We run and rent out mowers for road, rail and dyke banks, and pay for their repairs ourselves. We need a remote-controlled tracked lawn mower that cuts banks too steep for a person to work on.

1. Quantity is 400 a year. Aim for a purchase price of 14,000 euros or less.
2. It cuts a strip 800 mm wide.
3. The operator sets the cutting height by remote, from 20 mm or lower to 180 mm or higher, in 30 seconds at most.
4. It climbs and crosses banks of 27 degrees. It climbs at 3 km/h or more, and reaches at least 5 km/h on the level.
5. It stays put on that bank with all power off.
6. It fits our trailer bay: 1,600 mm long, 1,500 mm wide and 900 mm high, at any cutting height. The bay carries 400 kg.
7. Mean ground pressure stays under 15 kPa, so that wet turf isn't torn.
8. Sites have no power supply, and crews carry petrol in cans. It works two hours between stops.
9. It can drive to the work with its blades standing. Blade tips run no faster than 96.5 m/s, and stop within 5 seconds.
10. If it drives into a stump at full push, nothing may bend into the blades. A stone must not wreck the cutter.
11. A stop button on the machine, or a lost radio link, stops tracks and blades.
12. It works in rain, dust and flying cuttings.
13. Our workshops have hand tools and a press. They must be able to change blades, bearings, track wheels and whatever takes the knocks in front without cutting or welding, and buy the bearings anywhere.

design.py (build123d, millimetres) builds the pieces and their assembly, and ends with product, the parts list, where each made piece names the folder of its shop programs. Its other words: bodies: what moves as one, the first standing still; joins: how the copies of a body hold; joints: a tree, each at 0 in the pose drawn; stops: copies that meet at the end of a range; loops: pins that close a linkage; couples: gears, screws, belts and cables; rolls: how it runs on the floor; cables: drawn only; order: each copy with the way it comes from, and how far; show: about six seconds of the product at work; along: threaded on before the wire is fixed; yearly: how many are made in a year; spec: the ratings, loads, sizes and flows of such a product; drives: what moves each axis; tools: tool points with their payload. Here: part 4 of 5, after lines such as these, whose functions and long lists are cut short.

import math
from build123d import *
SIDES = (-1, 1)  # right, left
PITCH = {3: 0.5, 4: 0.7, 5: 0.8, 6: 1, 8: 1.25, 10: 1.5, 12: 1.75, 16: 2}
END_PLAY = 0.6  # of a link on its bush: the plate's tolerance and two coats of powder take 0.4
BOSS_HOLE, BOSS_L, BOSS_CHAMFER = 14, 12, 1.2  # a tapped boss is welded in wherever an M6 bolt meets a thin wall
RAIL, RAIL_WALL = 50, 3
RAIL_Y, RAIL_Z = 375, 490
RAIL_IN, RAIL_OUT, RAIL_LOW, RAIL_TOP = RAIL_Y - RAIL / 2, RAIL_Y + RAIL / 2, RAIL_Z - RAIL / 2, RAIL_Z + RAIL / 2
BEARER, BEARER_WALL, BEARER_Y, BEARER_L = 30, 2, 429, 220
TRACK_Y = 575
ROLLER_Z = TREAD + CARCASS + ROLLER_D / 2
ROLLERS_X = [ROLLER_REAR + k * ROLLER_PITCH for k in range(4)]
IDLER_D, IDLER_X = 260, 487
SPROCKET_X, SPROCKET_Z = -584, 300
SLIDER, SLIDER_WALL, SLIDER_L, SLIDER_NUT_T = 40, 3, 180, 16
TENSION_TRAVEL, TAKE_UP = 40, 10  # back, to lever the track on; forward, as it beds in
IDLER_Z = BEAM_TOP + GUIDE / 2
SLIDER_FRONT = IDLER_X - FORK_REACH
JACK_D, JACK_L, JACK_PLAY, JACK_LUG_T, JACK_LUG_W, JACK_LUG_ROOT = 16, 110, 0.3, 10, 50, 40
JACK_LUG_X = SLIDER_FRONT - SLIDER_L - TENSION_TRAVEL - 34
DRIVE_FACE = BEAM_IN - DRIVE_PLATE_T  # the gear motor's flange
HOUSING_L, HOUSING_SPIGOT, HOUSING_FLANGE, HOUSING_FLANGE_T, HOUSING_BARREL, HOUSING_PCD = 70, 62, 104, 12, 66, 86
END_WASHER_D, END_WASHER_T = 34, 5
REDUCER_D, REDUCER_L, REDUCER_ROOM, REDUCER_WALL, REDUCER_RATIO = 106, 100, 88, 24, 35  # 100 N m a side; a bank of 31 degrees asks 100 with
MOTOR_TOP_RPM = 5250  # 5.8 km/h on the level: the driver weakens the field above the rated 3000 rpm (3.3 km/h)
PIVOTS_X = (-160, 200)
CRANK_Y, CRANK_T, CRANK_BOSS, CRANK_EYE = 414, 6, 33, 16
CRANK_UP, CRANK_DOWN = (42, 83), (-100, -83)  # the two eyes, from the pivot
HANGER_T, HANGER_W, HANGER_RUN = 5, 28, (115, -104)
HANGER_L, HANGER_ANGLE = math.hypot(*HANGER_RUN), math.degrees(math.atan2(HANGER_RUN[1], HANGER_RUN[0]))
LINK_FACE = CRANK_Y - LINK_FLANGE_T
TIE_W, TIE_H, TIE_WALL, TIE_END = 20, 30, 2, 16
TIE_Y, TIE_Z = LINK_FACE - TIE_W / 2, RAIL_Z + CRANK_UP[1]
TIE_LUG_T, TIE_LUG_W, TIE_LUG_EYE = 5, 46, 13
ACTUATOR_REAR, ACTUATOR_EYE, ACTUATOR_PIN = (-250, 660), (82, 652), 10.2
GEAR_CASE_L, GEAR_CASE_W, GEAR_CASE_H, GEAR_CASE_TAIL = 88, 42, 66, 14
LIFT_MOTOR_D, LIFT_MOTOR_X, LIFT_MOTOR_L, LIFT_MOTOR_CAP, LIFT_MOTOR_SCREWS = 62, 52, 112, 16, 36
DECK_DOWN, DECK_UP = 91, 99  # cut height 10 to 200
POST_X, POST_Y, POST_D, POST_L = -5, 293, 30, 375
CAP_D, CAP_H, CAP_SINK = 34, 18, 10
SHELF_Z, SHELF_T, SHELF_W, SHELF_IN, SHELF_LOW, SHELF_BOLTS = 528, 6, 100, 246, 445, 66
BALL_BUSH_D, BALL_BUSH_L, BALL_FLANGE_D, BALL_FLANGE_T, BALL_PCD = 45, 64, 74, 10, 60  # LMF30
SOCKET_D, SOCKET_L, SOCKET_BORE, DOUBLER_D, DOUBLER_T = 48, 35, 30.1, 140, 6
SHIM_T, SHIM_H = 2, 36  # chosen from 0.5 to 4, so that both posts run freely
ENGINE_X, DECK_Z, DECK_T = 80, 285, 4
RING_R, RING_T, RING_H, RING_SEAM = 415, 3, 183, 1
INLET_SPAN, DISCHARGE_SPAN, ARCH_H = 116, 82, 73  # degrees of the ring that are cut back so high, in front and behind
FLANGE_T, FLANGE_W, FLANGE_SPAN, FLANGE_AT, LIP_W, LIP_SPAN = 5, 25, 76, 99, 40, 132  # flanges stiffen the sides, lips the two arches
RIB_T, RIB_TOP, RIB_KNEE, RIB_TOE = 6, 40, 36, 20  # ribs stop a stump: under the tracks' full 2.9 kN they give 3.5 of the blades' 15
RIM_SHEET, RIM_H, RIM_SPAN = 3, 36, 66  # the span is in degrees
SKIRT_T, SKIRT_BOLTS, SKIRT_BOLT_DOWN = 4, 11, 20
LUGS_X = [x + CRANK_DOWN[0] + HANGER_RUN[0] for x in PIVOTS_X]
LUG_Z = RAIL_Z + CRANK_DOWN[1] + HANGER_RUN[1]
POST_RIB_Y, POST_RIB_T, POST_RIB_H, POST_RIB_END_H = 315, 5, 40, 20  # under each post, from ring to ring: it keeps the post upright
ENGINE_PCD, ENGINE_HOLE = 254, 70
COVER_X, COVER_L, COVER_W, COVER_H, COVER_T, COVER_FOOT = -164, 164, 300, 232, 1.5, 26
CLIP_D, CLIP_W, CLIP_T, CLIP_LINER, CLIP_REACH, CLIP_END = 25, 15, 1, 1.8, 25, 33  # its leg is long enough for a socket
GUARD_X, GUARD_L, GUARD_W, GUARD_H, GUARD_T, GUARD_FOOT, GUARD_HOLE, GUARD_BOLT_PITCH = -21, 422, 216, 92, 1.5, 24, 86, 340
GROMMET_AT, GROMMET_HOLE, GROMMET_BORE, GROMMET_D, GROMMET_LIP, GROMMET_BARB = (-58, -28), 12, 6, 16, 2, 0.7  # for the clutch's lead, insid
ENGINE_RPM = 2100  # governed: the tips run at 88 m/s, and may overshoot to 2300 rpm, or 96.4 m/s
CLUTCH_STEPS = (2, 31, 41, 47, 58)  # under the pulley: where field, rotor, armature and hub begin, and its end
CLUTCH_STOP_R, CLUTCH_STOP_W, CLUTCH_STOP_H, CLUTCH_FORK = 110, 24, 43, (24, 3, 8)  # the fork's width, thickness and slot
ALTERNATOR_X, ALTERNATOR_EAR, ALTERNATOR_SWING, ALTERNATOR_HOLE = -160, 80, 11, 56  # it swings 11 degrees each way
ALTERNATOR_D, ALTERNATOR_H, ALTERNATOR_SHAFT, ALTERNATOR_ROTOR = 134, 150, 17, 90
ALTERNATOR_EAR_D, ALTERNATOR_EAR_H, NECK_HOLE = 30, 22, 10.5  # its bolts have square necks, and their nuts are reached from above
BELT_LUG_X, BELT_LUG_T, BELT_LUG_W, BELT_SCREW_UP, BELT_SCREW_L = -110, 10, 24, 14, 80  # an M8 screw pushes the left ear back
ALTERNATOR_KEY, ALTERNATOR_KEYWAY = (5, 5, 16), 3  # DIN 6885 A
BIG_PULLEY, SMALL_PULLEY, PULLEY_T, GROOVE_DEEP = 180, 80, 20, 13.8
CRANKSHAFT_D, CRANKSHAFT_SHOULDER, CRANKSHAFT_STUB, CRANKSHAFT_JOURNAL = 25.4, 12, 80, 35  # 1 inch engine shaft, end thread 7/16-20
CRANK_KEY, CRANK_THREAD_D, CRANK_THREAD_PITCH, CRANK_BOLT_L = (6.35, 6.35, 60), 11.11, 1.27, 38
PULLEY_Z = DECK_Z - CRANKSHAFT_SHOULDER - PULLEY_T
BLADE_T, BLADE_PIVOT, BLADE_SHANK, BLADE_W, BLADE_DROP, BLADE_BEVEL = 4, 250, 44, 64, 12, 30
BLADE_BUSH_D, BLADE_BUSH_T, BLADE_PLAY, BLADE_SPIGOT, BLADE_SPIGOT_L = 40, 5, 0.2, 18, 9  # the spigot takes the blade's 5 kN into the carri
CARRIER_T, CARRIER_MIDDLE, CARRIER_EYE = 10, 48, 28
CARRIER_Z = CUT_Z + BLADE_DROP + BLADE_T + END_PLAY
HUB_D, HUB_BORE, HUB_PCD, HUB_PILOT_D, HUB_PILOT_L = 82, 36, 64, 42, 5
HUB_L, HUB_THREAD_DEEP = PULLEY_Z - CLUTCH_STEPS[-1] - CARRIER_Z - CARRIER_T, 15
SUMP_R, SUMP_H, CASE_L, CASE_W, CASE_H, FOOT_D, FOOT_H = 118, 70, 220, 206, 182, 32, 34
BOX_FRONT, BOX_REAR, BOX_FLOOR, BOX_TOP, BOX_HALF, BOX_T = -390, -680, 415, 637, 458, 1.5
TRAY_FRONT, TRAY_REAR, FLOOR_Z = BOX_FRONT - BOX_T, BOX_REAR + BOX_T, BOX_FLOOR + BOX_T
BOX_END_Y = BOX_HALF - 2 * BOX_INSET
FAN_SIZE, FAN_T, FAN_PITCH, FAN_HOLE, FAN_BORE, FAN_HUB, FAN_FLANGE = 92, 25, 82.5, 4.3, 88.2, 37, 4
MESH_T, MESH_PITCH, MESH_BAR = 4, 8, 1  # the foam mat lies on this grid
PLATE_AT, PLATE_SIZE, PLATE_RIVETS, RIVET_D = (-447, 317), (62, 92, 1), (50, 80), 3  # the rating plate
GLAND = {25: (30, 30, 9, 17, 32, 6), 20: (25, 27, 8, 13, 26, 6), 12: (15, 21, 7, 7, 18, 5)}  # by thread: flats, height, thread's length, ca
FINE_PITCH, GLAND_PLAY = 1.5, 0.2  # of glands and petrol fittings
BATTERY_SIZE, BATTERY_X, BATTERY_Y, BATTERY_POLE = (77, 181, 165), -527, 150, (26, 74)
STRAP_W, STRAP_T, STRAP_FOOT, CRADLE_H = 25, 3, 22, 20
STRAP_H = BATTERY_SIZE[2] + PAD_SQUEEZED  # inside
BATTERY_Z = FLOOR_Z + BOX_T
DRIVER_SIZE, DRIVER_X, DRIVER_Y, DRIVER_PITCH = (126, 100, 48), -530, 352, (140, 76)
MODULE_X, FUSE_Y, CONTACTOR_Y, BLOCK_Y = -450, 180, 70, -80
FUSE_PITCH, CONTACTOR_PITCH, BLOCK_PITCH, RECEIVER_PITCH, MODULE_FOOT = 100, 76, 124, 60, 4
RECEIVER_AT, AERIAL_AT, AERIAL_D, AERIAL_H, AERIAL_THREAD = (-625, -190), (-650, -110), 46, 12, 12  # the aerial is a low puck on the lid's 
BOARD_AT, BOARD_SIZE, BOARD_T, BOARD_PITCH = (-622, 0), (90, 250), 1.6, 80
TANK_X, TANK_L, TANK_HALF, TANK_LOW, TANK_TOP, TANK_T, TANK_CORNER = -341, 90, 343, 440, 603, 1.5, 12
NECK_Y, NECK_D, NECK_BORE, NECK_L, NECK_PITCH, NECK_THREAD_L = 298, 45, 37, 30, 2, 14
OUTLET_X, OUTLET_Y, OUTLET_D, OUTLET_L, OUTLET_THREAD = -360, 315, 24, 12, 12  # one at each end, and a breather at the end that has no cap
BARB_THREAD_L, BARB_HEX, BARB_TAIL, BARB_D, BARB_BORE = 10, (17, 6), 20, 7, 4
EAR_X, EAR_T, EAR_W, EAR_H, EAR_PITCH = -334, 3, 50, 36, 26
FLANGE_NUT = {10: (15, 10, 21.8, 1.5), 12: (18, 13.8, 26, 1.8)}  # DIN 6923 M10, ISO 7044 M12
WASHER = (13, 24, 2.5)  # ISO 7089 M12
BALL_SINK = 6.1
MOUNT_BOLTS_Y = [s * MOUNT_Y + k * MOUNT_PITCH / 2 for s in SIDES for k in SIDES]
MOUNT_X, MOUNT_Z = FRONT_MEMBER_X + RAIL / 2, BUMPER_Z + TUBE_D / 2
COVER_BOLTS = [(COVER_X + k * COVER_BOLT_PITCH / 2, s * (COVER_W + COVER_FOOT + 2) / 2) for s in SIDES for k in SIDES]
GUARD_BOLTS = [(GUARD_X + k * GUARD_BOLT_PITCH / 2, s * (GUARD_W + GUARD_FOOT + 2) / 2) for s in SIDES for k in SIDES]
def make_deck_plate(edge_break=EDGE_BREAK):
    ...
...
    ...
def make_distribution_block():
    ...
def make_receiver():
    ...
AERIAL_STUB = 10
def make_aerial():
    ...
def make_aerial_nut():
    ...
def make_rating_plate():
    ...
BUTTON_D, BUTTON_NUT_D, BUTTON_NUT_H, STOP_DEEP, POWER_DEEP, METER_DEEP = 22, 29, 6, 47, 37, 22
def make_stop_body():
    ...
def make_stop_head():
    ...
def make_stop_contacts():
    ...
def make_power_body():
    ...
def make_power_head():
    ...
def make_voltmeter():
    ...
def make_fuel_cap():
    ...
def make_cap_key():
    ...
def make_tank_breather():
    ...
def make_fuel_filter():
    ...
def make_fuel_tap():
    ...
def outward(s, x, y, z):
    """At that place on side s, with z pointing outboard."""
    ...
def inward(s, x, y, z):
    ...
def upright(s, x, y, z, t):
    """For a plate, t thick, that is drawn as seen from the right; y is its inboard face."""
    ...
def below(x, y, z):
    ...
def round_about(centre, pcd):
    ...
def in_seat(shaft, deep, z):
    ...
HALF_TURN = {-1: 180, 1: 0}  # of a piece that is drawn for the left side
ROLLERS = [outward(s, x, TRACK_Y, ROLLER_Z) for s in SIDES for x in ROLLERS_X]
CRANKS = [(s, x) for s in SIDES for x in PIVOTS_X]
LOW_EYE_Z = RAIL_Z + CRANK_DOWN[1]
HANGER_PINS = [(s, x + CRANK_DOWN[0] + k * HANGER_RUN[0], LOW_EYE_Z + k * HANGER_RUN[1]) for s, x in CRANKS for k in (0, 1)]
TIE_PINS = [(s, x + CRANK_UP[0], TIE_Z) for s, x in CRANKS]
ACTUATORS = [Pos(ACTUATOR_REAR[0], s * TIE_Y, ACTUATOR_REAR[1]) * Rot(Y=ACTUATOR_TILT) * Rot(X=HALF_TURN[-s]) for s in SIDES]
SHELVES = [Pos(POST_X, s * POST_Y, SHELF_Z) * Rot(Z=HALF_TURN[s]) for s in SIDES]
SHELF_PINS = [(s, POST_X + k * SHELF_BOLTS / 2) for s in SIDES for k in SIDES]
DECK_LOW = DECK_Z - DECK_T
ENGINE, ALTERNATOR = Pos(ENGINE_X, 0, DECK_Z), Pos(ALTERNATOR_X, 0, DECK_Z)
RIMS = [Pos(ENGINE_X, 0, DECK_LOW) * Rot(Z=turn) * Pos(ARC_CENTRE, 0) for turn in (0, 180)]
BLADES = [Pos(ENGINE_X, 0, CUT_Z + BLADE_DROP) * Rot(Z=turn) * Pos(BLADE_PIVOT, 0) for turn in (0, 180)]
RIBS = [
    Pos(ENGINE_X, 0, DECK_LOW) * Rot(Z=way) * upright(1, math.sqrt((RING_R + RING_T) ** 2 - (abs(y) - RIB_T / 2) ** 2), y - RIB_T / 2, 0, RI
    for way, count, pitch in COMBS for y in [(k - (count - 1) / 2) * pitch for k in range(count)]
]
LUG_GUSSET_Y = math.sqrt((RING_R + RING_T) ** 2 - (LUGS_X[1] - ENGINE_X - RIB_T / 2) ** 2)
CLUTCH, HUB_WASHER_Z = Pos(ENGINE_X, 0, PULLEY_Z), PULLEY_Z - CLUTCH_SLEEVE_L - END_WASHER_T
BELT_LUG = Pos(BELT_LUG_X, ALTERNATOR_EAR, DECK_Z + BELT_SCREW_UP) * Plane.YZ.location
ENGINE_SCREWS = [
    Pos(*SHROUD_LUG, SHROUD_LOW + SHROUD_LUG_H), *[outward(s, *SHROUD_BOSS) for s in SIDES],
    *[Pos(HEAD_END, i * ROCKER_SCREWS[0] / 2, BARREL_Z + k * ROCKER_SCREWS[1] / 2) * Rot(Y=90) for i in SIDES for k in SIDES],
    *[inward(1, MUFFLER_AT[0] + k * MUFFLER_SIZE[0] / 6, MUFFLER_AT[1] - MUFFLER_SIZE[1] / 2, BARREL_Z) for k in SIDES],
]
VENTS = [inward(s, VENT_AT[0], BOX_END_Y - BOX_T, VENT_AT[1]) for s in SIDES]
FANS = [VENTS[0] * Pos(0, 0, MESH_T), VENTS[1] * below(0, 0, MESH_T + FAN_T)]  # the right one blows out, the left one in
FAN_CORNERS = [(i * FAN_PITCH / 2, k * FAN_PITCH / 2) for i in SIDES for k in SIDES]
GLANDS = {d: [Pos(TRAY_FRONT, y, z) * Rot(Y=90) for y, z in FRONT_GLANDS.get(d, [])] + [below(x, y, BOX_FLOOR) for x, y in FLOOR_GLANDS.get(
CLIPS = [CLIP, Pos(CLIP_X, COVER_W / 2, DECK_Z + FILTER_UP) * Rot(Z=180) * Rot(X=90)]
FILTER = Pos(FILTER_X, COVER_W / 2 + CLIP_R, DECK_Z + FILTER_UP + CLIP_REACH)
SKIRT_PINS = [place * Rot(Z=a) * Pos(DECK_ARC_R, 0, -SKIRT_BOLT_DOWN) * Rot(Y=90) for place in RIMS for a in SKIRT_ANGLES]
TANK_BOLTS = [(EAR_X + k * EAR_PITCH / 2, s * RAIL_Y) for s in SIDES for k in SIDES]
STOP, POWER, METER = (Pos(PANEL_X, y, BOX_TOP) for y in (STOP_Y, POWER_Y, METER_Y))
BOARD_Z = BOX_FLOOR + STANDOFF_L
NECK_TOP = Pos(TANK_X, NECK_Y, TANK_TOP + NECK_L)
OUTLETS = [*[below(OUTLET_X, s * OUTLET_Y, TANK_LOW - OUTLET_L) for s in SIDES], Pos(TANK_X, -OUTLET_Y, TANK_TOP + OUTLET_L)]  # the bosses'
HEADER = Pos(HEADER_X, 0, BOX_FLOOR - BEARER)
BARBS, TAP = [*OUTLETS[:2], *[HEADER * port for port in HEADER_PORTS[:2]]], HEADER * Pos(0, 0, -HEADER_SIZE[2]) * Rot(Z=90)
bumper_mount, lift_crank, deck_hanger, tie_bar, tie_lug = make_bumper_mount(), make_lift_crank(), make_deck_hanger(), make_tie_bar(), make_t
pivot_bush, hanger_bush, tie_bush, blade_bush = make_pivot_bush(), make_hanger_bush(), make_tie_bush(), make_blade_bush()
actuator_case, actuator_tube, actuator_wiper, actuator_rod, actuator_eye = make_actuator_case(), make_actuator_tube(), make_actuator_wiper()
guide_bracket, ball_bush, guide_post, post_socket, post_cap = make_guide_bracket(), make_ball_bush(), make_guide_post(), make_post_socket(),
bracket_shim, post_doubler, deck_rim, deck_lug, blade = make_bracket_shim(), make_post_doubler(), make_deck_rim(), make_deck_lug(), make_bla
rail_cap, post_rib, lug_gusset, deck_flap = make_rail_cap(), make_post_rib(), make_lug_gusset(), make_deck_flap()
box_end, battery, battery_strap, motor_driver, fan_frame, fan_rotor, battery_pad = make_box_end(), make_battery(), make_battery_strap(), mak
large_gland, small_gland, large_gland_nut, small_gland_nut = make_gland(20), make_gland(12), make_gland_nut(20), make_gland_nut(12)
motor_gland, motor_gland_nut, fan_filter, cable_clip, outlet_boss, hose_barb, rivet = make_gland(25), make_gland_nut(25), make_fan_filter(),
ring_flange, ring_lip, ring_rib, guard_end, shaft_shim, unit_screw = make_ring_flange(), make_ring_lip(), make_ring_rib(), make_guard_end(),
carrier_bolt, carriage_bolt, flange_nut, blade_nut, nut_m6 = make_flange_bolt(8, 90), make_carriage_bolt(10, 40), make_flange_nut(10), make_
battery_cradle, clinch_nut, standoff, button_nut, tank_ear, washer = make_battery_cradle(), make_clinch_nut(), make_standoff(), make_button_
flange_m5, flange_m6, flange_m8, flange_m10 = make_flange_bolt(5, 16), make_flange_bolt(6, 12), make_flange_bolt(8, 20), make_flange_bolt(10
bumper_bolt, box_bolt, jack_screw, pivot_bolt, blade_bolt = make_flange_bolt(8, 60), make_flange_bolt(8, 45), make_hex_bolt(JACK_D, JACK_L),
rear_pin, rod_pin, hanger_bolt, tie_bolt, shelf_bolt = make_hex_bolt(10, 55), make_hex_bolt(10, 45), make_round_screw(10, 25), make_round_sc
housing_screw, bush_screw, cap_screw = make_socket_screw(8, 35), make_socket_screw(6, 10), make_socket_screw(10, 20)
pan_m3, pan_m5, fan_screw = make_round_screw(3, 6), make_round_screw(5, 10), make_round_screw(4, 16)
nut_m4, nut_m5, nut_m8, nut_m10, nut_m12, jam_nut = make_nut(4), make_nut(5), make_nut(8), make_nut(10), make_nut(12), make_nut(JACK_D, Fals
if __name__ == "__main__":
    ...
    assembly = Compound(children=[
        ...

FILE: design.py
        *[Pos(MOUNT_X - RAIL, y, RAIL_Z) * Rot(Y=-90) * bumper_bolt for y in MOUNT_BOLTS_Y],  # Bumper bolt
        *[upright(s, x, CRANK_Y, RAIL_Z, CRANK_T) * lift_crank for s, x in CRANKS],  # Lift crank
        *[outward(s, x, RAIL_OUT, RAIL_Z) * pivot_bush for s, x in CRANKS],  # Pivot bush
        *[outward(s, x, CRANK_Y + CRANK_T + END_PLAY + WASHER[2], RAIL_Z) * pivot_bolt for s, x in CRANKS],  # Pivot bolt
        *[outward(s, x, y, RAIL_Z) * washer for s, x in CRANKS for y in (CRANK_Y + CRANK_T + END_PLAY, RAIL_IN - WASHER[2])],  # Pivot washer
        *[inward(s, x, RAIL_IN - WASHER[2], RAIL_Z) * nut_m12 for s, x in CRANKS],  # Pivot nut
        *[upright(s, x + CRANK_DOWN[0], LINK_FACE - HANGER_T, LOW_EYE_Z, HANGER_T) * Rot(Z=HANGER_ANGLE) * deck_hanger for s, x in CRANKS],  # Deck hanger
        *[inward(s, x, CRANK_Y, z) * hanger_bush for s, x, z in HANGER_PINS],  # Hanger bush
        *[inward(s, x, LINK_FACE - HANGER_T - END_PLAY, z) * hanger_bolt for s, x, z in HANGER_PINS],  # Hanger bolt
        *[outward(s, x, CRANK_Y + CRANK_T, z) * nut_m10 for s, x, z in HANGER_PINS],  # Hanger nut
        *[Pos(PIVOTS_X[0] + CRANK_UP[0], s * TIE_Y, TIE_Z) * tie_bar for s in SIDES],  # Tie bar
        *[upright(s, ACTUATOR_EYE[0], y, ACTUATOR_EYE[1], TIE_LUG_T) * tie_lug for s in SIDES for y in (LINK_FACE - TIE_W - TIE_LUG_T, LINK_FACE)],  # Tie lug
        *[inward(s, x, CRANK_Y, z) * tie_bush for s, x, z in TIE_PINS],  # Tie bush
        *[inward(s, x, LINK_FACE - TIE_W - END_PLAY, z) * tie_bolt for s, x, z in TIE_PINS],  # Tie bolt
        *[outward(s, x, CRANK_Y + CRANK_T, z) * nut_m10 for s, x, z in TIE_PINS],  # Tie nut
        *[place * actuator_case for place in ACTUATORS],  # Actuator case
        *[place * actuator_tube for place in ACTUATORS],  # Actuator tube
        *[place * actuator_wiper for place in ACTUATORS],  # Actuator wiper
        *[place * outward(1, LIFT_MOTOR_X + k * LIFT_MOTOR_SCREWS / 2, LIFT_MOTOR_L, 0) * unit_screw for place in ACTUATORS for k in SIDES],  # Actuator screw
        *[place * actuator_rod for place in ACTUATORS],  # Actuator rod
        *[place * actuator_eye for place in ACTUATORS],  # Actuator eye
        *[outward(s, ACTUATOR_REAR[0], TIE_Y + GEAR_CASE_W / 2, ACTUATOR_REAR[1]) * rear_pin for s in SIDES],  # Rear pin
        *[outward(s, ACTUATOR_EYE[0], LINK_FACE + TIE_LUG_T, ACTUATOR_EYE[1]) * rod_pin for s in SIDES],  # Rod pin
        *[inward(s, x, TIE_Y - wide / 2, z) * nut_m10 for s in SIDES for (x, z), wide in ((ACTUATOR_REAR, GEAR_CASE_W), (ACTUATOR_EYE, TIE_W + 2 * TIE_LUG_T))],  # Pin nut
        *[place * guide_bracket for place in SHELVES],  # Guide bracket
        *[upright(s, POST_X, RAIL_IN - SHIM_T, RAIL_Z, SHIM_T) * bracket_shim for s in SIDES],  # Bracket shim
        *[inward(s, x, RAIL_IN - SHIM_T - SHELF_T, RAIL_Z) * shelf_bolt for s, x in SHELF_PINS],  # Bracket bolt
        *[outward(s, x, RAIL_OUT, RAIL_Z) * nut_m8 for s, x in SHELF_PINS],  # Bracket nut
        *[place * ball_bush for place in SHELVES],  # Ball bush
        *[place * bush_screw for shelf in SHELVES for place in round_about(shelf * Pos(0, 0, BALL_FLANGE_T - BALL_SINK), BALL_PCD)],  # Bush screw
        *[Pos(POST_X, s * POST_Y, DECK_Z) * guide_post for s in SIDES],  # Guide post
        *[Pos(POST_X, s * POST_Y, DECK_Z) * post_socket for s in SIDES],  # Post socket
        *[below(POST_X, s * POST_Y, DECK_LOW) * post_doubler for s in SIDES],  # Post doubler
        *[below(POST_X, s * POST_Y, DECK_LOW - DOUBLER_T) * flange_m10 for s in SIDES],  # Post bolt
        *[Pos(POST_X, s * POST_Y, DECK_Z + POST_L) * post_cap for s in SIDES],  # Post cap
        *[Pos(POST_X, s * POST_Y, DECK_Z + POST_L + CAP_H - CAP_SINK) * cap_screw for s in SIDES],  # Cap screw
        ENGINE * make_deck_plate(),  # Deck plate-1
        Pos(ENGINE_X, 0, DECK_LOW) * make_deck_ring(),  # Deck ring-1
        *[Pos(ENGINE_X, 0, DECK_LOW - RING_H) * Rot(Z=s * FLANGE_AT) * ring_flange for s in SIDES],  # Ring flange
        *[Pos(ENGINE_X, 0, DECK_LOW - RING_H + ARCH_H) * Rot(Z=way) * ring_lip for way, *_ in RING_ARCHES],  # Ring lip
        *[place * ring_rib for place in RIBS],  # Ring rib
        *[upright(s, ENGINE_X, POST_RIB_Y, DECK_LOW, POST_RIB_T) * post_rib for s in SIDES],  # Post rib
        *[Pos(LUGS_X[1], s * LUG_GUSSET_Y, DECK_LOW) * Rot(Z=s * 90) * upright(1, 0, -RIB_T / 2, 0, RIB_T) * lug_gusset for s in SIDES],  # Lug gusset
        *[place * deck_rim for place in RIMS],  # Deck rim
        *[place * deck_flap for place in RIMS],  # Deck flap
        *[place * Pos(0, 0, SKIRT_T) * flange_m5 for place in SKIRT_PINS],  # Skirt bolt
        *[place * below(0, 0, -RIM_SHEET) * nut_m5 for place in SKIRT_PINS],  # Skirt nut
        *[upright(s, x, CRANK_Y, LUG_Z, CRANK_T) * deck_lug for s in SIDES for x in LUGS_X],  # Deck lug
        Pos(COVER_X, 0, DECK_Z) * make_alternator_cover(),  # Alternator cover-1
        *[Pos(x, y, DECK_Z + COVER_T) * flange_m6 for x, y in COVER_BOLTS],  # Cover bolt
        *[place * cable_clip for place in CLIPS],  # Cable clip
        *[place * Pos(0, 0, 2 * CLIP_T) * flange_m6 for place in CLIPS],  # Clip bolt
        *[place * below(0, 0, -COVER_T) * nut_m6 for place in CLIPS],  # Clip nut
        FILTER * make_fuel_filter(),  # Fuel filter-1
        below(GUARD_X, 0, DECK_LOW) * make_belt_guard(),  # Belt guard-1
        *[Pos(GUARD_X + k * (GUARD_L - GUARD_T) / 2 - GUARD_T / 2, 0, DECK_LOW) * Plane.YZ.location * guard_end for k in SIDES],  # Guard end
        *[below(x, y, DECK_LOW - GUARD_T) * flange_m6 for x, y in GUARD_BOLTS],  # Guard bolt
        ENGINE * make_crankcase(),  # Crankcase-1
        ENGINE * make_crankshaft(),  # Crankshaft-1
        ENGINE * make_engine_shroud(),  # Engine shroud-1
        ENGINE * make_fan_ring(),  # Fan ring-1
        ENGINE * make_fan_screen(),  # Fan screen-1
        ENGINE * make_air_cleaner(),  # Air cleaner-1
        ENGINE * make_starter_motor(),  # Starter motor-1
        ENGINE * make_starter_nose(),  # Starter nose-1
        ENGINE * make_starter_solenoid(),  # Starter solenoid-1
        ENGINE * make_terminal_boot(),  # Terminal boot-1
        ENGINE * make_harness_plug(),  # Harness plug-1
        *[ENGINE * place * unit_screw for place in ENGINE_SCREWS],  # Engine screw
        ENGINE * make_oil_cap(),  # Oil cap-1
        ENGINE * make_fuel_pump(),  # Fuel pump-1
        ENGINE * make_muffler(),  # Muffler-1
        ENGINE * make_muffler_cage(),  # Muffler cage-1
        *[place * flange_m10 for place in round_about(below(ENGINE_X, 0, DECK_LOW), ENGINE_PCD)],  # Engine bolt
        ALTERNATOR * make_alternator_case(),  # Alternator case-1
        ALTERNATOR * make_alternator_rotor(),  # Alternator rotor-1
        *[below(ALTERNATOR_X, s * ALTERNATOR_EAR, DECK_LOW) * carriage_bolt for s in SIDES],  # Alternator bolt
        *[Pos(ALTERNATOR_X, s * ALTERNATOR_EAR, DECK_Z + ALTERNATOR_EAR_H) * flange_nut for s in SIDES],  # Alternator nut
        BELT_LUG * make_belt_lug(),  # Belt lug-1
        BELT_LUG * Pos(0, 0, ALTERNATOR_X + ALTERNATOR_EAR_D / 2 + BELT_SCREW_L - BELT_LUG_X) * make_hex_bolt(8, BELT_SCREW_L),  # Belt screw-1
        BELT_LUG * Pos(0, 0, BELT_LUG_T) * make_nut(8, False),  # Belt nut-1
        ENGINE * in_seat(CRANKSHAFT_D, CRANK_KEY[1] / 2, CRANK_KEY_Z) * make_key(CRANK_KEY),  # Crankshaft key-1
        ALTERNATOR * in_seat(ALTERNATOR_SHAFT, ALTERNATOR_KEYWAY, ALTERNATOR_KEY_Z) * make_key(ALTERNATOR_KEY),  # Alternator key-1
        Pos(ENGINE_X, 0, PULLEY_Z) * make_engine_pulley(),  # Engine pulley-1
        Pos(ALTERNATOR_X, 0, PULLEY_Z) * make_alternator_pulley(),  # Alternator pulley-1
        below(ALTERNATOR_X, 0, PULLEY_Z - END_WASHER_T) * flange_m8,  # Pulley bolt-1
        Pos(ENGINE_X, 0, PULLEY_Z + PULLEY_T / 2) * make_v_belt(),  # V-belt-1
        CLUTCH * make_clutch_field(),  # Clutch field-1
        CLUTCH * make_clutch_rotor(),  # Clutch rotor-1
        CLUTCH * make_clutch_output(),  # Clutch output-1
        upright(1, ENGINE_X - CLUTCH_STOP_R, -RIB_T / 2, DECK_LOW, RIB_T) * make_clutch_stop(),  # Clutch stop-1
        Pos(*GROMMET_AT, DECK_Z) * make_grommet(),  # Grommet-1
        Pos(ENGINE_X, 0, CARRIER_Z + CARRIER_T) * make_cutter_hub(),  # Cutter hub-1
        below(ENGINE_X, 0, HUB_WASHER_Z) * make_hex_bolt(CRANK_THREAD_D, CRANK_BOLT_L),  # Hub bolt-1
        Pos(ENGINE_X, 0, CARRIER_Z) * make_blade_carrier(),  # Blade carrier-1
        *[place * carrier_bolt for place in round_about(below(ENGINE_X, 0, CARRIER_Z), HUB_PCD)],  # Carrier bolt
        *[place * blade for place in BLADES],  # Blade
        *[place * Pos(0, 0, -BLADE_BUSH_T) * blade_bush for place in BLADES],  # Blade bush
        *[place * below(0, 0, -BLADE_BUSH_T) * blade_bolt for place in BLADES],  # Blade bolt
        *[place * Pos(0, 0, BLADE_T + END_PLAY + CARRIER_T) * blade_nut for place in BLADES],  # Blade nut
        Pos() * make_box_tray(),  # Box tray-1
        *[upright(s, 0, BOX_END_Y - BOX_T, 0, BOX_T) * box_end for s in SIDES],  # Box end
        Pos() * make_box_lid(),  # Box lid-1
        Pos(*PLATE_AT, BOX_TOP) * make_rating_plate(),  # Rating plate-1
        *[place * Pos(0, 0, PLATE_SIZE[2]) * rivet for place in RIVETS],  # Plate rivet
        *[Pos(x, y, FLOOR_Z) * box_bolt for x, y in BOX_BOLTS],  # Box bolt
        *[below(x, y, BOX_FLOOR - BEARER) * nut_m8 for x, y in BOX_BOLTS],  # Box nut
        *[place * clinch_nut for place in [*[below(x, y, BOX_FLOOR) for x, y in FLOOR_NUTS], *[screw * below(0, 0, -2 * BOX_T) for screw in LID_SCREWS]]],  # Clinch nut
        *[Pos(x, y, FLOOR_Z + (BOX_T + STRAP_T if (x, y) in STRAP_SCREWS else MODULE_FOOT)) * pan_m5 for x, y in FLOOR_NUTS],  # Floor screw
        *[place * pan_m5 for place in LID_SCREWS],  # Lid screw
        *[place * large_gland for place in GLANDS[20]],  # Large gland
        *[place * below(0, 0, -BOX_T) * large_gland_nut for place in GLANDS[20]],  # Large gland nut
        *[place * motor_gland for place in GLANDS[25]],  # Motor gland
        *[place * below(0, 0, -BOX_T) * motor_gland_nut for place in GLANDS[25]],  # Motor gland nut
        *[place * small_gland for place in GLANDS[12]],  # Small gland
        *[place * below(0, 0, -BOX_T) * small_gland_nut for place in GLANDS[12]],  # Small gland nut
        *[place * fan_frame for place in FANS],  # Fan frame
        *[place * fan_rotor for place in FANS],  # Fan rotor
        *[place * fan_filter for place in VENTS],  # Fan filter
        *[place * below(x, y, -BOX_T) * fan_screw for place in VENTS for x, y in FAN_CORNERS],  # Fan screw
        *[place * Pos(x, y, MESH_T + FAN_FLANGE) * nut_m4 for place in VENTS for x, y in FAN_CORNERS],  # Fan nut
        *[Pos(BATTERY_X, s * BATTERY_Y, BATTERY_Z) * battery for s in SIDES],  # Battery
        *[Pos(BATTERY_X, s * BATTERY_Y, FLOOR_Z) * battery_cradle for s in SIDES],  # Battery cradle
        *[Pos(BATTERY_X, s * BATTERY_Y, BATTERY_Z) * battery_strap for s in SIDES],  # Battery strap
        *[Pos(BATTERY_X, s * BATTERY_Y, BATTERY_Z + STRAP_H) * battery_pad for s in SIDES],  # Battery pad
        *[Pos(DRIVER_X, s * DRIVER_Y, FLOOR_Z) * motor_driver for s in SIDES],  # Motor driver
        Pos(MODULE_X, FUSE_Y, FLOOR_Z) * make_main_fuse(),  # Main fuse-1
        Pos(MODULE_X, CONTACTOR_Y, FLOOR_Z) * make_contactor(),  # Contactor-1
        Pos(MODULE_X, BLOCK_Y, FLOOR_Z) * make_distribution_block(),  # Distribution block-1
        Pos(*RECEIVER_AT, FLOOR_Z) * make_receiver(),  # Receiver-1
        AERIAL * make_aerial(),  # Aerial-1
        AERIAL * below(0, 0, -BOX_T) * make_aerial_nut(),  # Aerial nut-1
        *[Pos(x, y, BOX_FLOOR) * standoff for x, y in BOARD_SCREWS],  # Standoff
        Pos(*BOARD_AT, BOARD_Z) * make_control_board(),  # Control board-1
        *[Pos(x, y, BOARD_Z + BOARD_T) * pan_m3 for x, y in BOARD_SCREWS],  # Board screw
        STOP * make_stop_body(),  # Stop button body-1
        STOP * make_stop_head(),  # Stop button head-1
        STOP * make_stop_contacts(),  # Stop button contacts-1
        STOP * below(0, 0, -BOX_T) * button_nut,  # Stop button nut-1
        POWER * make_power_body(),  # Power button body-1

        POWER * make_power_head(),  # Power button head-1
        POWER * below(0, 0, -BOX_T) * button_nut,  # Power button nut-1
        METER * make_voltmeter(),  # Voltmeter-1
        Pos(TANK_X, 0, TANK_LOW) * make_tank_wrap(),  # Tank wrap-1
        Pos(TANK_X, 0, TANK_LOW) * make_tank_back(),  # Tank back-1
        Pos(TANK_X, NECK_Y, TANK_TOP) * make_filler_neck(),  # Filler neck-1
        *[place * below(0, 0, 0) * outlet_boss for place in OUTLETS],  # Outlet boss
        OUTLETS[2] * make_tank_breather(),  # Tank breather-1
        HEADER * make_fuel_header(),  # Fuel header-1
        *[place * hose_barb for place in BARBS],  # Hose barb
        *[Pos(EAR_X, s * TANK_HALF, RAIL_TOP) * Rot(Z=HALF_TURN[s]) * tank_ear for s in SIDES],  # Tank ear
        *[Pos(x, y, RAIL_TOP + EAR_T) * flange_m6 for x, y in TANK_BOLTS],  # Tank bolt
        NECK_TOP * make_fuel_cap(),  # Fuel cap-1
        NECK_TOP * make_cap_key(),  # Cap key-1
        TAP * make_fuel_tap(),  # Fuel tap-1
    ])


# The product

TURQUOISE, BLACK, ZINC = "#12bccb paint", "black paint", "zinc steel"
S235, DC01, C45, ALLOY, BRONZE = "mild steel S235", "steel DC01", "steel C45", "aluminium 6061-T6", "phosphor bronze"
UP, DOWN, FORWARD, BACK, ACROSS = [0, 0, 1], [0, 0, -1], [1, 0, 0], [-1, 0, 0], [0, 1, 0]
HANDS = ((0, -1, "right"), (1, 1, "left"))
LIFT_STROKE = (-64, 36)  # of the actuators' 100 mm


def made(material, finish, *names, **more):
    return {name: {"folder": name.lower().replace(" ", "_"), "material": material, "finish": finish, **more} for name in names}


def standard(size, *names, **more):
    return {name: {"bought": size, **more} for name in names}


def unit(sold_as, *parts):
    """parts: name, finish, material, grams, and its threads if it has any."""
    return {name: {"bought": sold_as, "finish": finish, "material": material, "grams": grams, **({"threads": threads} if threads else {})} for name, finish, material, grams, *threads in parts}


def thread(male, d, start, end, pitch=None):
    return {"male": male, "d": d, "pitch": pitch or PITCH[d], "from": list(start), "to": list(end)}


def flange_bolts(d, length, grams, *names, patch=", with locking patch"):
    return unit(f"hex flange bolt M{d} x {length}, class 8.8, zinc plated, DIN 6921{patch}", *[(name, ZINC, "steel, class 8.8", grams, thread(True, d, (0, 0, -2 * PITCH[d]), (0, 0, -length))) for name in names])


def shank_bolt(length, grams, name):
    """An eye turns on its plain shank, so its lock nut is only run up snug."""
    return unit(f"hexagon bolt M10 x {length} with plain shank, class 8.8, zinc plated, ISO 4014", (name, ZINC, "steel, class 8.8", grams, thread(True, 10, (0, 0, 26 - length), (0, 0, -length))))


def glands(name, d, grams, nut_grams):
    _, _, thread_l, cable_d, _, nut_h = GLAND[d]
    return unit(
        f"cable gland M{d} x {FINE_PITCH}, cable to {cable_d} mm, nylon, IP68, with sealing ring and locknut",
        (name, "black plastic", "PA6", grams, thread(True, d, (0, 0, 0), (0, 0, -thread_l), FINE_PITCH)),
        (f"{name} nut", "black plastic", "PA6", nut_grams, thread(False, d, (0, 0, 0), (0, 0, nut_h), FINE_PITCH)),
    )


def tapped_circle(d, pcd, deep, z=0):
    return [thread(False, d, (i * pcd / 8**0.5, k * pcd / 8**0.5, z), (i * pcd / 8**0.5, k * pcd / 8**0.5, z + deep)) for i in SIDES for k in SIDES]


def lot(k, *names):
    """The copies in the k-th of several like sets, from 0; (name, n) where a set has n of them."""
    counts = [name if isinstance(name, tuple) else (name, 1) for name in names]
    return [f"{name}-{k * n + i + 1}" for name, n in counts for i in range(n)]


def one(k, name):
    return f"{name}-{k + 1}"


def put(copies, way, travel):
    return {"put": [copies] if isinstance(copies, str) else copies, "from": way, "travel": travel}


def by_way(copies, *moves):
    return {"put": copies, "path": list(moves)}


def group(name, way, travel, first, *steps):
    return [{"group": name, "steps": [{"put": [first] if isinstance(first, str) else first}, *steps]}, put("@" + name, way, travel)]


def hinge(name, on, moves, at, axis=ACROSS, **more):
    return {"name": name, "type": "hinge", "on": on, "moves": moves, "at": list(at), "axis": axis, **more}


def welds(first, *others):
    return [[first, other, "weld"] for other in others]


GEAR_MOTOR = f"brushless gear motor 24 V 1000 W, 3000 rpm rated and {MOTOR_TOP_RPM} at most, with planetary reducer {REDUCER_RATIO}:1, hollow output 25, Hall sensors and spring brake 24 V 16 N m"
ACTUATOR = "linear actuator 24 V 3000 N 5 mm/s, stroke 100, self-locking, with end switches and two Hall sensors, IP65"
PETROL_ENGINE = f"single-cylinder petrol engine 452 cc 16 hp, governed to {ENGINE_RPM} rpm, vertical shaft 25.4, with starter motor 24 V, pulse fuel pump, fuel cut-off valve and muffler"
BLADE_CLUTCH = "electromagnetic blade clutch and brake 24 V 48 W, bore 25.4, slipping at 80 N m, with spring brake 10 N m"
GENERATOR = "alternator 28 V 2500 W with rectifier and regulator"
STOP_BUTTON = "mushroom emergency stop switch for a 22 mm hole, 24 V 10 A, 2 NC contacts"
POWER_BUTTON = "latching push button 22 mm, 24 V 10 A, 1 NO"
GEAR_MOTOR_PARTS = ("Reducer case", "Reducer output", "Motor case", "Motor stator", "Motor rotor", "Hall sensors", "Motor brake")
ENGINE_PARTS = ("Crankcase", "Engine shroud", "Fan ring", "Fan screen", "Air cleaner", "Starter motor", "Starter nose", "Starter solenoid", "Terminal boot", "Harness plug", "Oil cap", "Fuel pump", "Muffler", "Muffler cage", ("Engine screw", len(ENGINE_SCREWS)))
FITTING_THREAD = thread(True, OUTLET_THREAD, (0, 0, -FINE_PITCH), (0, 0, -BARB_THREAD_L), FINE_PITCH)
ACTUATOR_FIXED, ACTUATOR_MOVING = ("Actuator case", "Actuator tube", "Actuator wiper", ("Actuator screw", 2)), ("Actuator rod", "Actuator eye")

PIECES = {
    **made(S235, TURQUOISE, "Side rail", "Frame corner", "Front member", "Leg", "Rear member", "Box bearer", "Track beam", "Bulkhead", "Drive plate", "Drive gusset", "Fork guide", "Jack lug", "Actuator bracket"),
    **made(S235, TURQUOISE, "Pivot sleeve", "Rail sleeve", "Bearer sleeve"),
    **made(S235, TURQUOISE, "Right wing", "Left wing", "Bumper hoop", "Bumper brace", "Bumper plate", "Bumper mount"),
    **made(S235, BLACK, "Idler fork", "Fork slider", "Lift crank", "Deck hanger", "Tie bar", "Tie lug", "Guide bracket"),
    **made(S235, BLACK, "Deck plate", "Deck ring", "Ring flange", "Ring lip", "Ring rib", "Deck rim", "Deck lug", "Clutch stop", "Belt lug", "Post socket", "Post doubler", "Outlet boss", "Filler neck", "Tank ear"),
    **made(S235, TURQUOISE, "Fuel header"),
    **made(S235, BLACK, "Tapped boss", threads=[thread(False, 6, (0, 0, 0), (0, 0, BOSS_L))]),  # those in the rails are turquoise
    **made(S235, BLACK, "Slider nut", threads=[thread(False, JACK_D, (0, 0, 0), (0, 0, SLIDER_NUT_T))]),
    **made(DC01, TURQUOISE, "Box tray", "Box end", "Box lid", "Alternator cover"),
    **made(DC01, BLACK, "Belt guard", "Guard end", "Tank wrap", "Tank back"),
    **made("galvanised steel DX51D", ZINC, "Battery strap", "Battery cradle", "Bracket shim"),
    **made("cast iron", BLACK, "Roller", "Idler"),
    **made("ductile iron", BLACK, "Sprocket"),
    **made(C45, "blackened steel", "Roller axle", "Idler axle", "Drive shaft", "Blade bush"),
    **made(C45, ZINC, "Wheel spacer", "End washer", "Post cap"),
    **made(C45, "steel", "Seal sleeve"),
    **made("hardened shaft steel", "chrome", "Guide post"),
    **made(ALLOY, "aluminium", "Axle housing", "Engine pulley", "Alternator pulley", "Cutter hub"),
    **made(BRONZE, "bronze", "Pivot bush", "Hanger bush", "Tie bush"),
    **made("structural steel S355", BLACK, "Blade carrier"),
    **made("wear steel 450 HB", BLACK, "Blade"),
    **made("rubber NR", "black rubber", "Deck flap"),
    **made("FR4", "green", "Control board"),
    **made(S235, BLACK, "Post rib", "Lug gusset"),
    **made(S235, TURQUOISE, "Rail cap"),
    **unit("endless rubber track belt 180 x 72 x 42 with steel cords and core bars", ("Track", "#3a3a3c rubber", "rubber", 21500)),
    **unit(
        GEAR_MOTOR,
        ("Reducer case", BLACK, "cast iron", 3200, *tapped_circle(8, HOUSING_PCD, -18)),
        ("Reducer output", "steel", "steel", 1800),
        ("Motor case", BLACK, "aluminium", 2000),
        ("Motor stator", "copper", "steel and copper", 2900),
        ("Motor rotor", "steel", "steel", 1500),
        ("Hall sensors", "green plastic", "FR4", 15),
        ("Motor brake", ZINC, "steel", 2400),
    ),
    **unit(ACTUATOR, ("Actuator case", "black plastic", "aluminium", 1500), ("Actuator tube", "aluminium", "aluminium", 220), ("Actuator wiper", "black plastic", "PA6", 10), ("Actuator screw", ZINC, "steel", 3), ("Actuator rod", "chrome", "stainless steel", 350), ("Actuator eye", "blackened steel", "steel", 110)),
    **unit(
        PETROL_ENGINE,
        ("Crankcase", "#4a4c4e paint", "aluminium", 19000, *tapped_circle(10, ENGINE_PCD, FOOT_H - 6)),
        ("Crankshaft", "blackened steel", "steel", 6500, thread(False, CRANK_THREAD_D, (0, 0, -CRANKSHAFT_STUB), (0, 0, CRANK_BOLT_L - CRANKSHAFT_STUB), CRANK_THREAD_PITCH)),
        ("Engine shroud", "#262728 plastic", "PA6-GF30", 1500),
        ("Fan ring", "#d8503a plastic", "PA6-GF30", 60),
        ("Fan screen", "black plastic", "PA6-GF30", 80),
        ("Air cleaner", "#262728 plastic", "PA6-GF30", 700),
        ("Starter motor", BLACK, "steel", 2000),
        ("Starter nose", "aluminium", "aluminium", 400),
        ("Starter solenoid", "black plastic", "bakelite", 200),
        ("Terminal boot", "#c8201c plastic", "rubber NBR", 10),
        ("Harness plug", "black plastic", "PA6", 10),
        ("Engine screw", ZINC, "steel", 3),
        ("Oil cap", "#f2c410 plastic", "PA6", 30),
        ("Fuel pump", "black plastic", "POM", 60),
        ("Muffler", BLACK, "steel", 2000),
        ("Muffler cage", BLACK, "steel", 350),
    ),
    **unit(
        GENERATOR,
        ("Alternator case", BLACK, "aluminium", 3600),
        ("Alternator rotor", "steel", "steel", 2900, thread(False, 8, (0, 0, 0.5 - CRANKSHAFT_SHOULDER - PULLEY_T), (0, 0, 22.5 - CRANKSHAFT_SHOULDER - PULLEY_T))),
    ),
    **unit(
        BLADE_CLUTCH,
        ("Clutch field", ZINC, "steel and copper", 1400),
        ("Clutch rotor", ZINC, "steel", 1100),
        ("Clutch output", ZINC, "steel", 1000, *tapped_circle(8, HUB_PCD, HUB_THREAD_DEEP, -CLUTCH_STEPS[-1])),
    ),
    **unit("cogged V-belt XPA 900, 12.7 x 10", ("V-belt", "black rubber", "rubber", 103)),
    **unit("shim ring 42 x 52 x 1, steel, DIN 988", ("Shaft shim", "steel", "steel", 5.7)),
    **standard("push-in rubber cable bushing with a tapered barb, for a 12 mm hole in 4 mm plate, bore 6", "Grommet", finish="black rubber", material="rubber", grams=1.1, flexible=True),
    **unit("flanged linear ball bearing LMF30UU", ("Ball bush", "steel", "bearing steel", 470)),
    **unit("rotary shaft seal 30 x 47 x 7, type AS, nbr", ("Shaft seal", "black rubber", "rubber", 15.8)),
    **unit("parallel key DIN6885 A 8 x 7 x 32, steel C45", ("Shaft key", "steel", C45, 13.3)),
    **unit("parallel key DIN6885 A 5 x 5 x 16, steel C45", ("Alternator key", "steel", C45, 2.9)),
    **unit("parallel key 1/4 x 1/4 inch, 60 long, steel C45", ("Crankshaft key", "steel", C45, 18.5)),
    **unit("hexagon bolt 7/16-20 UNF x 1 1/2, grade 8, with locking patch", ("Hub bolt", ZINC, "steel, class 10.9", 40, thread(True, CRANK_THREAD_D, (0, 0, 0), (0, 0, -CRANK_BOLT_L), CRANK_THREAD_PITCH))),
    **glands("Motor gland", 25, 19.3, 2.8),
    **glands("Large gland", 20, 12.8, 2),
    **glands("Small gland", 12, 3.9, 1),
    **unit("rubber-lined cable clamp 25 mm with a long leg, for M6", ("Cable clip", "black rubber", "steel", 19)),
    **unit("self-adhesive EPDM foam tape 25 x 10, 160 long", ("Battery pad", "black rubber", "EPDM foam", 6)),
    **unit("axial fan 92 x 92 x 25, 24 V, 87 m3/h", ("Fan frame", "black plastic", "PBT", 49.9), ("Fan rotor", "black plastic", "PBT", 34.4)),
    **unit("fan filter 92 x 92, frame with a washable foam mat", ("Fan filter", "black plastic", "PP", 14)),
    **unit("anodised aluminium rating plate 92 x 62 x 1, pierced for four rivets", ("Rating plate", "aluminium", "aluminium", 15)),
    **unit("sealed lead-acid battery 12 V 20 Ah, 181 x 77 x 170", ("Battery", "black plastic", "ABS and lead", 6000)),
    **unit("brushless motor driver 24 V 1500 W, 60 A, 150 A peak, with Hall inputs, field weakening and brake output", ("Motor driver", "aluminium", "aluminium", 900)),
    **unit("covered battery fuse box 32 V with a fuse of 150 A and one of 15 A", ("Main fuse", "black plastic", "PA6-GF30", 130)),
    **unit("DC contactor 24 V 200 A, coil 24 V 8 W", ("Contactor", "black plastic", "PA6-GF30", 420)),
    **unit("two-pole distribution block 250 A with branch fuses", ("Distribution block", "black plastic", "PA6-GF30", 320)),
    **unit("radio receiver 2.4 GHz, 8 channels, 5 V, with failsafe", ("Receiver", "black plastic", "ABS", 25)),
    **unit(
        "puck aerial 2.4 GHz, IP67, with bulkhead thread M12 x 1, nut and 0.7 m lead",
        ("Aerial", "black plastic", "ABS", 30, thread(True, AERIAL_THREAD, (0, 0, 0), (0, 0, -AERIAL_STUB), 1)),
        ("Aerial nut", "brass", "brass", 2, thread(False, AERIAL_THREAD, (0, 0, 0), (0, 0, 3), 1)),
    ),
    **unit(
        STOP_BUTTON,
        ("Stop button body", "chrome", "zinc", 25, thread(True, BUTTON_D, (0, 0, -13), (0, 0, -0.5), 1.5)),
        ("Stop button head", "#d8242c plastic", "PA6", 18),
        ("Stop button contacts", "black plastic", "PA6", 35),
        ("Stop button nut", "black plastic", "PA6", 2, thread(False, BUTTON_D, (0, 0, 0), (0, 0, BUTTON_NUT_H), 1.5)),
    ),
    **unit(
        POWER_BUTTON,
        ("Power button body", "black plastic", "PA6", 24, thread(True, BUTTON_D, (0, 0, -16), (0, 0, -0.5), 1.5)),
        ("Power button head", "#d8242c plastic", "PC", 3),
        ("Power button nut", "black plastic", "PA6", 2, thread(False, BUTTON_D, (0, 0, 0), (0, 0, BUTTON_NUT_H), 1.5)),
    ),
    **unit("snap-in battery voltmeter 8 to 60 V, 58 x 36", ("Voltmeter", "#30343a plastic", "ABS", 25)),
    **unit("locking fuel cap M45 x 2 with gasket, roll-over vent and key", ("Fuel cap", "#2a6cb4 paint", "zinc", 160, thread(False, NECK_D, (0, 0, 0), (0, 0, 2 - NECK_THREAD_L), NECK_PITCH)), ("Cap key", "chrome", "brass", 20)),
    **unit("fuel tap M12 x 1.5 with strainer and sealing washer, for a 6 mm hose", ("Fuel tap", "brass", "brass", 70, thread(True, OUTLET_THREAD, (0, 0, 0), (0, 0, BARB_THREAD_L), FINE_PITCH))),
    **unit("hose barb fitting M12x1.5, hose 6 mm, straight, brass, with sealing washer", ("Hose barb", "brass", "brass", 22.8, FITTING_THREAD)),
    **unit("tank breather M12 x 1.5 with roll-over valve and sealing washer", ("Tank breather", "black plastic", "POM", 9, FITTING_THREAD)),
    **unit("in-line petrol filter 25 x 44, for a 6 mm hose", ("Fuel filter", "#e6e4dc plastic", "PA6", 14)),
    **flange_bolts(5, 16, 5, "Skirt bolt", patch=""),
    **flange_bolts(6, 12, 7.5, "Cover bolt", "Guard bolt", "Tank bolt", "Clip bolt"),
    **flange_bolts(8, 20, 17.4, "Pulley bolt"),
    **flange_bolts(8, 90, 44, "Carrier bolt"),
    **flange_bolts(8, 45, 26, "Box bolt", patch=""),
    **flange_bolts(8, 60, 32, "Bumper bolt"),
    **flange_bolts(10, 25, 30.1, "Axle bolt", "Sprocket bolt", "Post bolt", "Engine bolt", "Beam bolt"),
    **unit("carriage bolt M10 x 40, DIN 603, class 8.8, zinc plated", ("Alternator bolt", ZINC, "steel, class 8.8", 31.4, thread(True, 10, (0, 0, -14), (0, 0, -40)))),
    **unit("serrated flange nut M10, class 8, zinc plated, DIN 6923", ("Alternator nut", ZINC, "steel, class 8", 13, thread(False, 10, (0, 0, 0), (0, 0, FLANGE_NUT[10][1])))),
    **unit("countersunk socket screw M12 x 40, class 10.9, zinc flake, ISO 10642", ("Blade bolt", ZINC, "steel, class 10.9", 42, thread(True, 12, (0, 0, -9), (0, 0, -40)))),
    **unit("all-metal flange lock nut M12, class 10, ISO 7044", ("Blade nut", ZINC, "steel, class 10", 22, thread(False, 12, (0, 0, 0), (0, 0, FLANGE_NUT[12][1])))),  # its flange spans the spigot's hole
    **unit("ball bearing 6204 2RS, 20 x 47 x 14", ("Wheel bearing inner", "steel", "bearing steel", 34), ("Wheel bearing outer", "steel", "bearing steel", 72)),
    **unit("ball bearing 6205 2RS, 25 x 52 x 15", ("Shaft bearing inner", "steel", "bearing steel", 44), ("Shaft bearing outer", "steel", "bearing steel", 84)),
    **standard("ISO4017 M16x110", "Jack screw"),
    **standard("ISO4035 M16", "Jam nut"),
    **standard("ISO4017 M12x90", "Pivot bolt"),  # 50 N m, and 25 N m on the M10 bolts of hangers and tie bars: more would crush the bronze
    **standard("ISO4017 M8x80", "Belt screw"),
    **standard("ISO4032 M8", "Belt nut"),
    **standard("RIVET 3x2.5", "Plate rivet", finish="aluminium"),
    **standard("ISO7089 M12", "Pivot washer"),
    **standard("ISO7040 M12", "Pivot nut"),
    **shank_bolt(55, 45, "Rear pin"),
    **shank_bolt(45, 39, "Rod pin"),
    **standard("ISO7380 M10x25", "Hanger bolt"),
    **standard("ISO7380 M10x40", "Tie bolt"),
    **standard("ISO7040 M10", "Hanger nut", "Tie nut", "Pin nut", "Beam nut"),
    **standard("ISO7380 M8x70", "Bracket bolt", finish="blackened steel"),
    **standard("ISO7040 M8", "Bracket nut", "Box nut"),
    **standard("ISO7040 M6", "Clip nut"),
    **standard("ISO7040 M5", "Skirt nut"),
    **standard("ISO10511 M4", "Fan nut"),
    **standard("ISO4762 M8x35", "Housing screw"),  # this and the next four go in with medium thread locker
    **standard("ISO4762 M6x10", "Bush screw"),
    **standard("ISO4762 M10x20", "Cap screw", finish=ZINC),
    **standard("ISO7045 M5x10", "Floor screw", "Lid screw"),
    **standard("ISO7045 M3x6", "Board screw"),
    **standard("ISO7045 M4x16", "Fan screw"),
    **standard("CLINCH M5", "Clinch nut"),
    **standard("STANDOFF M3x10", "Standoff"),
}
DECK_BOSSES = [one(len(TANK_BOLTS) + i, "Tapped boss") for i in range(len(COVER_BOLTS + GUARD_BOLTS))]
RING_BRACES = lot(0, ("Ring flange", 2), ("Ring lip", 2), ("Ring rib", len(RIBS)))
PLATE_BRACES = lot(0, ("Post rib", 2), ("Lug gusset", 2))

BODIES = {
    "frame": [],
    "deck": lot(
        0, "Deck plate", "Deck ring", ("Deck rim", 2), ("Deck flap", 2), ("Skirt bolt", 2 * SKIRT_BOLTS), ("Skirt nut", 2 * SKIRT_BOLTS), ("Deck lug", 4), ("Post socket", 2), ("Post doubler", 2), ("Guide post", 2), ("Post bolt", 2), ("Post cap", 2), ("Cap screw", 2),
        *ENGINE_PARTS, ("Engine bolt", 4), "Alternator case", ("Alternator bolt", 2), ("Alternator nut", 2), "Belt lug", "Belt screw", "Belt nut", "V-belt", "Clutch field", "Clutch stop", "Grommet",
        "Alternator cover", ("Cover bolt", 4), ("Cable clip", 2), ("Clip bolt", 2), ("Clip nut", 2), "Fuel filter", "Belt guard", ("Guard end", 2), ("Guard bolt", 4),
    ) + DECK_BOSSES + RING_BRACES + PLATE_BRACES,  # the belt screw swings the alternator on its right bolt, and it is then clamped
    "cutter": lot(  # with the clutch engaged; released, the engine runs on and the brake holds all that hangs on its output
        0, "Crankshaft", "Crankshaft key", "Engine pulley", "Clutch rotor", "Hub bolt", "Clutch output", "Cutter hub", "Blade carrier", ("Carrier bolt", 4), ("Blade bush", 2), ("Blade bolt", 2), ("Blade nut", 2),
    ) + ["End washer-3"],
    "alternator": lot(0, "Alternator rotor", "Alternator key", "Alternator pulley", "Pulley bolt") + ["End washer-4"],
}
JOINTS = [
    {"name": "deck", "type": "slide", "on": "frame", "moves": "deck", "at": [POST_X, 0, DECK_Z], "axis": UP, "range": [-DECK_DOWN, DECK_UP]},  # the actuators' end switches stop it
    hinge("cutter", "deck", "cutter", (ENGINE_X, 0, DECK_Z), UP),  # one way only, clockwise from above
    hinge("alternator", "deck", "alternator", (ALTERNATOR_X, 0, DECK_Z), UP),
]
LOOPS, STOPS = [], []
COUPLES = [{"follows": "alternator", "drive": "cutter", "between": ["Alternator pulley-1", "Engine pulley-1"], "belt": "V-belt-1"}]
MOTORS = [{"joint": "cutter", "by": ["Crankcase-1", "Crankshaft-1"], "rated": 28, "peak": 30, "speed": ENGINE_RPM * 6, "brake": True}]
JOINS = [  # MIG welds; TIG on the box and the tank
    *welds("Front member-1", *lot(0, ("Frame corner", 2)), *lot(1, ("Rail sleeve", 4))),
    *welds("Right wing-1", "Left wing-1", "Bumper hoop-1", "Bumper plate-1", "Bumper mount-1"),
    *welds("Left wing-1", "Bumper hoop-1", "Bumper plate-1", "Bumper mount-2"),
    *welds("Bumper hoop-1", "Bumper brace-1", "Bumper plate-1"),
    *welds("Bumper plate-1", *lot(0, "Bumper brace", ("Bumper mount", 2))),
    *welds("Deck plate-1", *lot(0, "Deck ring", ("Deck rim", 2), ("Deck lug", 4), ("Post socket", 2), ("Post doubler", 2), ("Ring rib", len(RIBS)), "Clutch stop", "Belt lug"), *DECK_BOSSES, *PLATE_BRACES),
    *welds("Deck ring-1", *RING_BRACES, *PLATE_BRACES),
    *[[one(k, "Post doubler"), one(k, "Post rib"), "weld"] for k in range(len(SIDES))],
    *welds("Belt guard-1", *lot(0, ("Guard end", 2))),
    *welds("Rear member-1", "Fuel header-1"),
    *welds("Box tray-1", *lot(0, ("Box end", 2))),
    *welds("Tank back-1", "Tank wrap-1", "Filler neck-1", *lot(0, ("Outlet boss", len(OUTLETS)))),
    *welds("Tank wrap-1", *lot(0, ("Tank ear", 2))),
    *[[copy, "Box tray-1", "press"] for copy in lot(0, ("Clinch nut", len(FLOOR_NUTS) + len(LID_SCREWS)), ("Standoff", len(BOARD_SCREWS)))],
    ["Voltmeter-1", "Box lid-1", "snap"],
    ["Grommet-1", "Deck plate-1", "snap"],
    ["Fuel filter-1", "Cable clip-2", "clamp"],
]
for k, s, hand in HANDS:
    BODIES[f"{hand} sprocket"] = lot(k, "Sprocket", "Drive shaft", ("Shaft key", 2), ("Shaft bearing inner", 2), "Seal sleeve", "End washer", "Sprocket bolt", "Reducer output")
    BODIES[f"{hand} rotor"] = lot(k, "Motor rotor")
    BODIES[f"{hand} fork"] = lot(k, "Idler fork", "Fork slider", "Slider nut", "Idler axle") + lot(len(ROLLERS) + k, ("Wheel bearing inner", 2), ("Wheel spacer", 2), ("Axle bolt", 2))
    BODIES[f"{hand} jack"] = lot(k, "Jack screw", ("Jam nut", 2))  # the nuts are its collar while it is set; then they are run against the lug, and lock it
    BODIES[f"{hand} idler"] = lot(k, "Idler") + lot(len(ROLLERS) + k, ("Wheel bearing outer", 2))
    BODIES[f"{hand} tie bar"] = lot(k, "Tie bar", ("Tie lug", 2), "Rod pin") + lot(2 * k + 1, "Pin nut")
    BODIES[f"{hand} actuator"] = lot(k, *ACTUATOR_FIXED, "Rear pin") + lot(2 * k, "Pin nut")
    BODIES[f"{hand} rod"] = lot(k, *ACTUATOR_MOVING)
    JOINTS += [
        hinge(f"{hand} drive", "frame", f"{hand} sprocket", (SPROCKET_X, s * TRACK_Y, SPROCKET_Z)),
        hinge(f"{hand} rotor", "frame", f"{hand} rotor", (SPROCKET_X, s * (DRIVE_FACE + STATOR_Z), SPROCKET_Z)),
        hinge(f"{hand} jack", "frame", f"{hand} jack", (JACK_LUG_X, s * TRACK_Y, IDLER_Z), FORWARD, range=[360 * travel / PITCH[JACK_D] for travel in (-TAKE_UP, TENSION_TRAVEL)]),
        {"name": f"{hand} tension", "type": "slide", "on": "frame", "moves": f"{hand} fork", "at": [SLIDER_FRONT, s * TRACK_Y, IDLER_Z], "axis": FORWARD, "range": [-TENSION_TRAVEL, TAKE_UP]},
        hinge(f"{hand} idler", f"{hand} fork", f"{hand} idler", (IDLER_X, s * TRACK_Y, IDLER_Z)),
    ]
    STOPS += [{"joint": f"{hand} tension", "at": -TENSION_TRAVEL, "between": lot(k, "Idler fork", "Fork guide")}]
    COUPLES += [
        {"follows": f"{hand} rotor", "drive": f"{hand} drive", "ratio": REDUCER_RATIO, "between": lot(k, "Motor rotor", "Reducer output"), "unit": True},
        {"follows": f"{hand} tension", "drive": f"{hand} jack", "ratio": -PITCH[JACK_D] / 360, "between": lot(k, "Slider nut", "Jack screw")},
        {"follows": f"{hand} idler", "drive": f"{hand} drive", "between": lot(k, "Idler", "Sprocket"), "belt": one(k, "Track")},
    ]
    for i, x in enumerate(ROLLERS_X):
        n, name = len(ROLLERS_X) * k + i, f"{hand} roller {i + 1}"
        BODIES[name] = lot(n, "Roller", ("Wheel bearing outer", 2))
        JOINTS += [hinge(name, "frame", name, (x, s * TRACK_Y, ROLLER_Z))]
        JOINS += [[ring, one(n, "Roller"), "press"] for ring in lot(n, ("Wheel bearing outer", 2))]
        COUPLES += [{"follows": name, "drive": f"{hand} drive", "between": [one(n, "Roller"), one(k, "Sprocket")], "belt": one(k, "Track")}]
    for i, end in enumerate(("rear", "front")):
        n, crank, hanger = 2 * k + i, f"{hand} {end} crank", f"{hand} {end} hanger"
        BODIES[crank] = lot(n, "Lift crank", "Tie bush", "Tie bolt", "Tie nut") + lot(2 * n, "Hanger bush", "Hanger bolt", "Hanger nut")
        BODIES[hanger] = lot(n, "Deck hanger")
        BODIES["deck"] += lot(2 * n + 1, "Hanger bush", "Hanger bolt", "Hanger nut")
        JOINTS += [hinge(crank, "frame", crank, (PIVOTS_X[i], s * CRANK_Y, RAIL_Z)), hinge(hanger, crank, hanger, (PIVOTS_X[i] + CRANK_DOWN[0], s * LINK_FACE, LOW_EYE_Z))]
        LOOPS += [{"between": [hanger, "deck"], "at": [LUGS_X[i], s * LINK_FACE, LUG_Z], "axis": ACROSS}]
    JOINTS += [
        hinge(f"{hand} tie bar", f"{hand} rear crank", f"{hand} tie bar", (PIVOTS_X[0] + CRANK_UP[0], s * TIE_Y, TIE_Z)),
        hinge(f"{hand} actuator", "frame", f"{hand} actuator", (ACTUATOR_REAR[0], s * TIE_Y, ACTUATOR_REAR[1])),
        {"name": f"{hand} lift", "type": "slide", "on": f"{hand} actuator", "moves": f"{hand} rod", "at": [ACTUATOR_EYE[0], s * TIE_Y, ACTUATOR_EYE[1]], "axis": [ACTUATOR_EYE[0] - ACTUATOR_REAR[0], 0, ACTUATOR_EYE[1] - ACTUATOR_REAR[1]], "range": list(LIFT_STROKE)},
    ]
    LOOPS += [
        {"between": [f"{hand} tie bar", f"{hand} front crank"], "at": [PIVOTS_X[1] + CRANK_UP[0], s * TIE_Y, TIE_Z], "axis": ACROSS},
        {"between": [f"{hand} rod", f"{hand} tie bar"], "at": [ACTUATOR_EYE[0], s * TIE_Y, ACTUATOR_EYE[1]], "axis": ACROSS},
    ]
    MOTORS += [
        {"joint": f"{hand} drive", "by": lot(k, "Motor stator", "Motor rotor"), "rated": 100, "peak": 150, "speed": MOTOR_TOP_RPM * 6 // REDUCER_RATIO, "brake": True},
        {"joint": f"{hand} lift", "by": lot(k, "Actuator case", "Actuator rod"), "rated": 3000, "peak": 3000, "speed": 5, "brake": True},  # no brake: its screw locks itself
    ]
    JOINS += [
        *welds(one(k, "Side rail"), *lot(k, "Rail cap", "Frame corner", ("Leg", 2), "Actuator bracket", ("Pivot sleeve", 2), ("Rail sleeve", 2), ("Tapped boss", 2))),
        *welds(one(k, "Box bearer"), *lot(k, ("Bearer sleeve", 2))),
        *welds(one(k, "Track beam"), *lot(k, ("Leg", 2), ("Bulkhead", 2), "Drive plate", "Drive gusset", "Fork guide", "Jack lug")),
        *welds(one(k, "Drive plate"), one(k, "Drive gusset")),
        *welds("Rear member-1", one(2 * k, "Leg"), one(k, "Box bearer")),
        *welds(one(k, "Fork slider"), *lot(k, "Idler fork", "Slider nut")),
        *welds(one(k, "Tie bar"), *lot(k, ("Tie lug", 2))),
        [one(k, "Shaft seal"), one(k, "Axle housing"), "press"],
        *[[ring, one(k, "Idler"), "press"] for ring in lot(len(ROLLERS) + k, ("Wheel bearing outer", 2))],
        *[[ring, one(k, "Drive shaft"), "press"] for ring in lot(k, ("Shaft bearing inner", 2))],
        [one(k, "Battery pad"), one(k, "Battery strap"), "glue"],
    ]
    BODIES[f"blade {k + 1}"] = lot(k, "Blade")
    JOINTS += [hinge(f"blade {k + 1}", "cutter", f"blade {k + 1}", (ENGINE_X - s * BLADE_PIVOT, 0, CARRIER_Z), UP)]


def bearing(n, kind):
    return lot(n, f"{kind} bearing inner", f"{kind} bearing outer")


def wheel_steps(n, s, axle):
    """The axle, both bearings and both spacers go into the n-th wheel."""
    ends = ((2 * n, [0, s, 0]), (2 * n + 1, [0, -s, 0]))
    return [put(axle, [0, s, 0], 200), *[put(bearing(i, "Wheel"), way, 40) for i, way in ends], *[put(one(i, "Wheel spacer"), way, 20) for i, way in ends]]


def axle_bolts(n, s):
    return [put(one(2 * n, "Axle bolt"), [0, s, 0], 40), put(one(2 * n + 1, "Axle bolt"), [0, -s, 0], 40)]
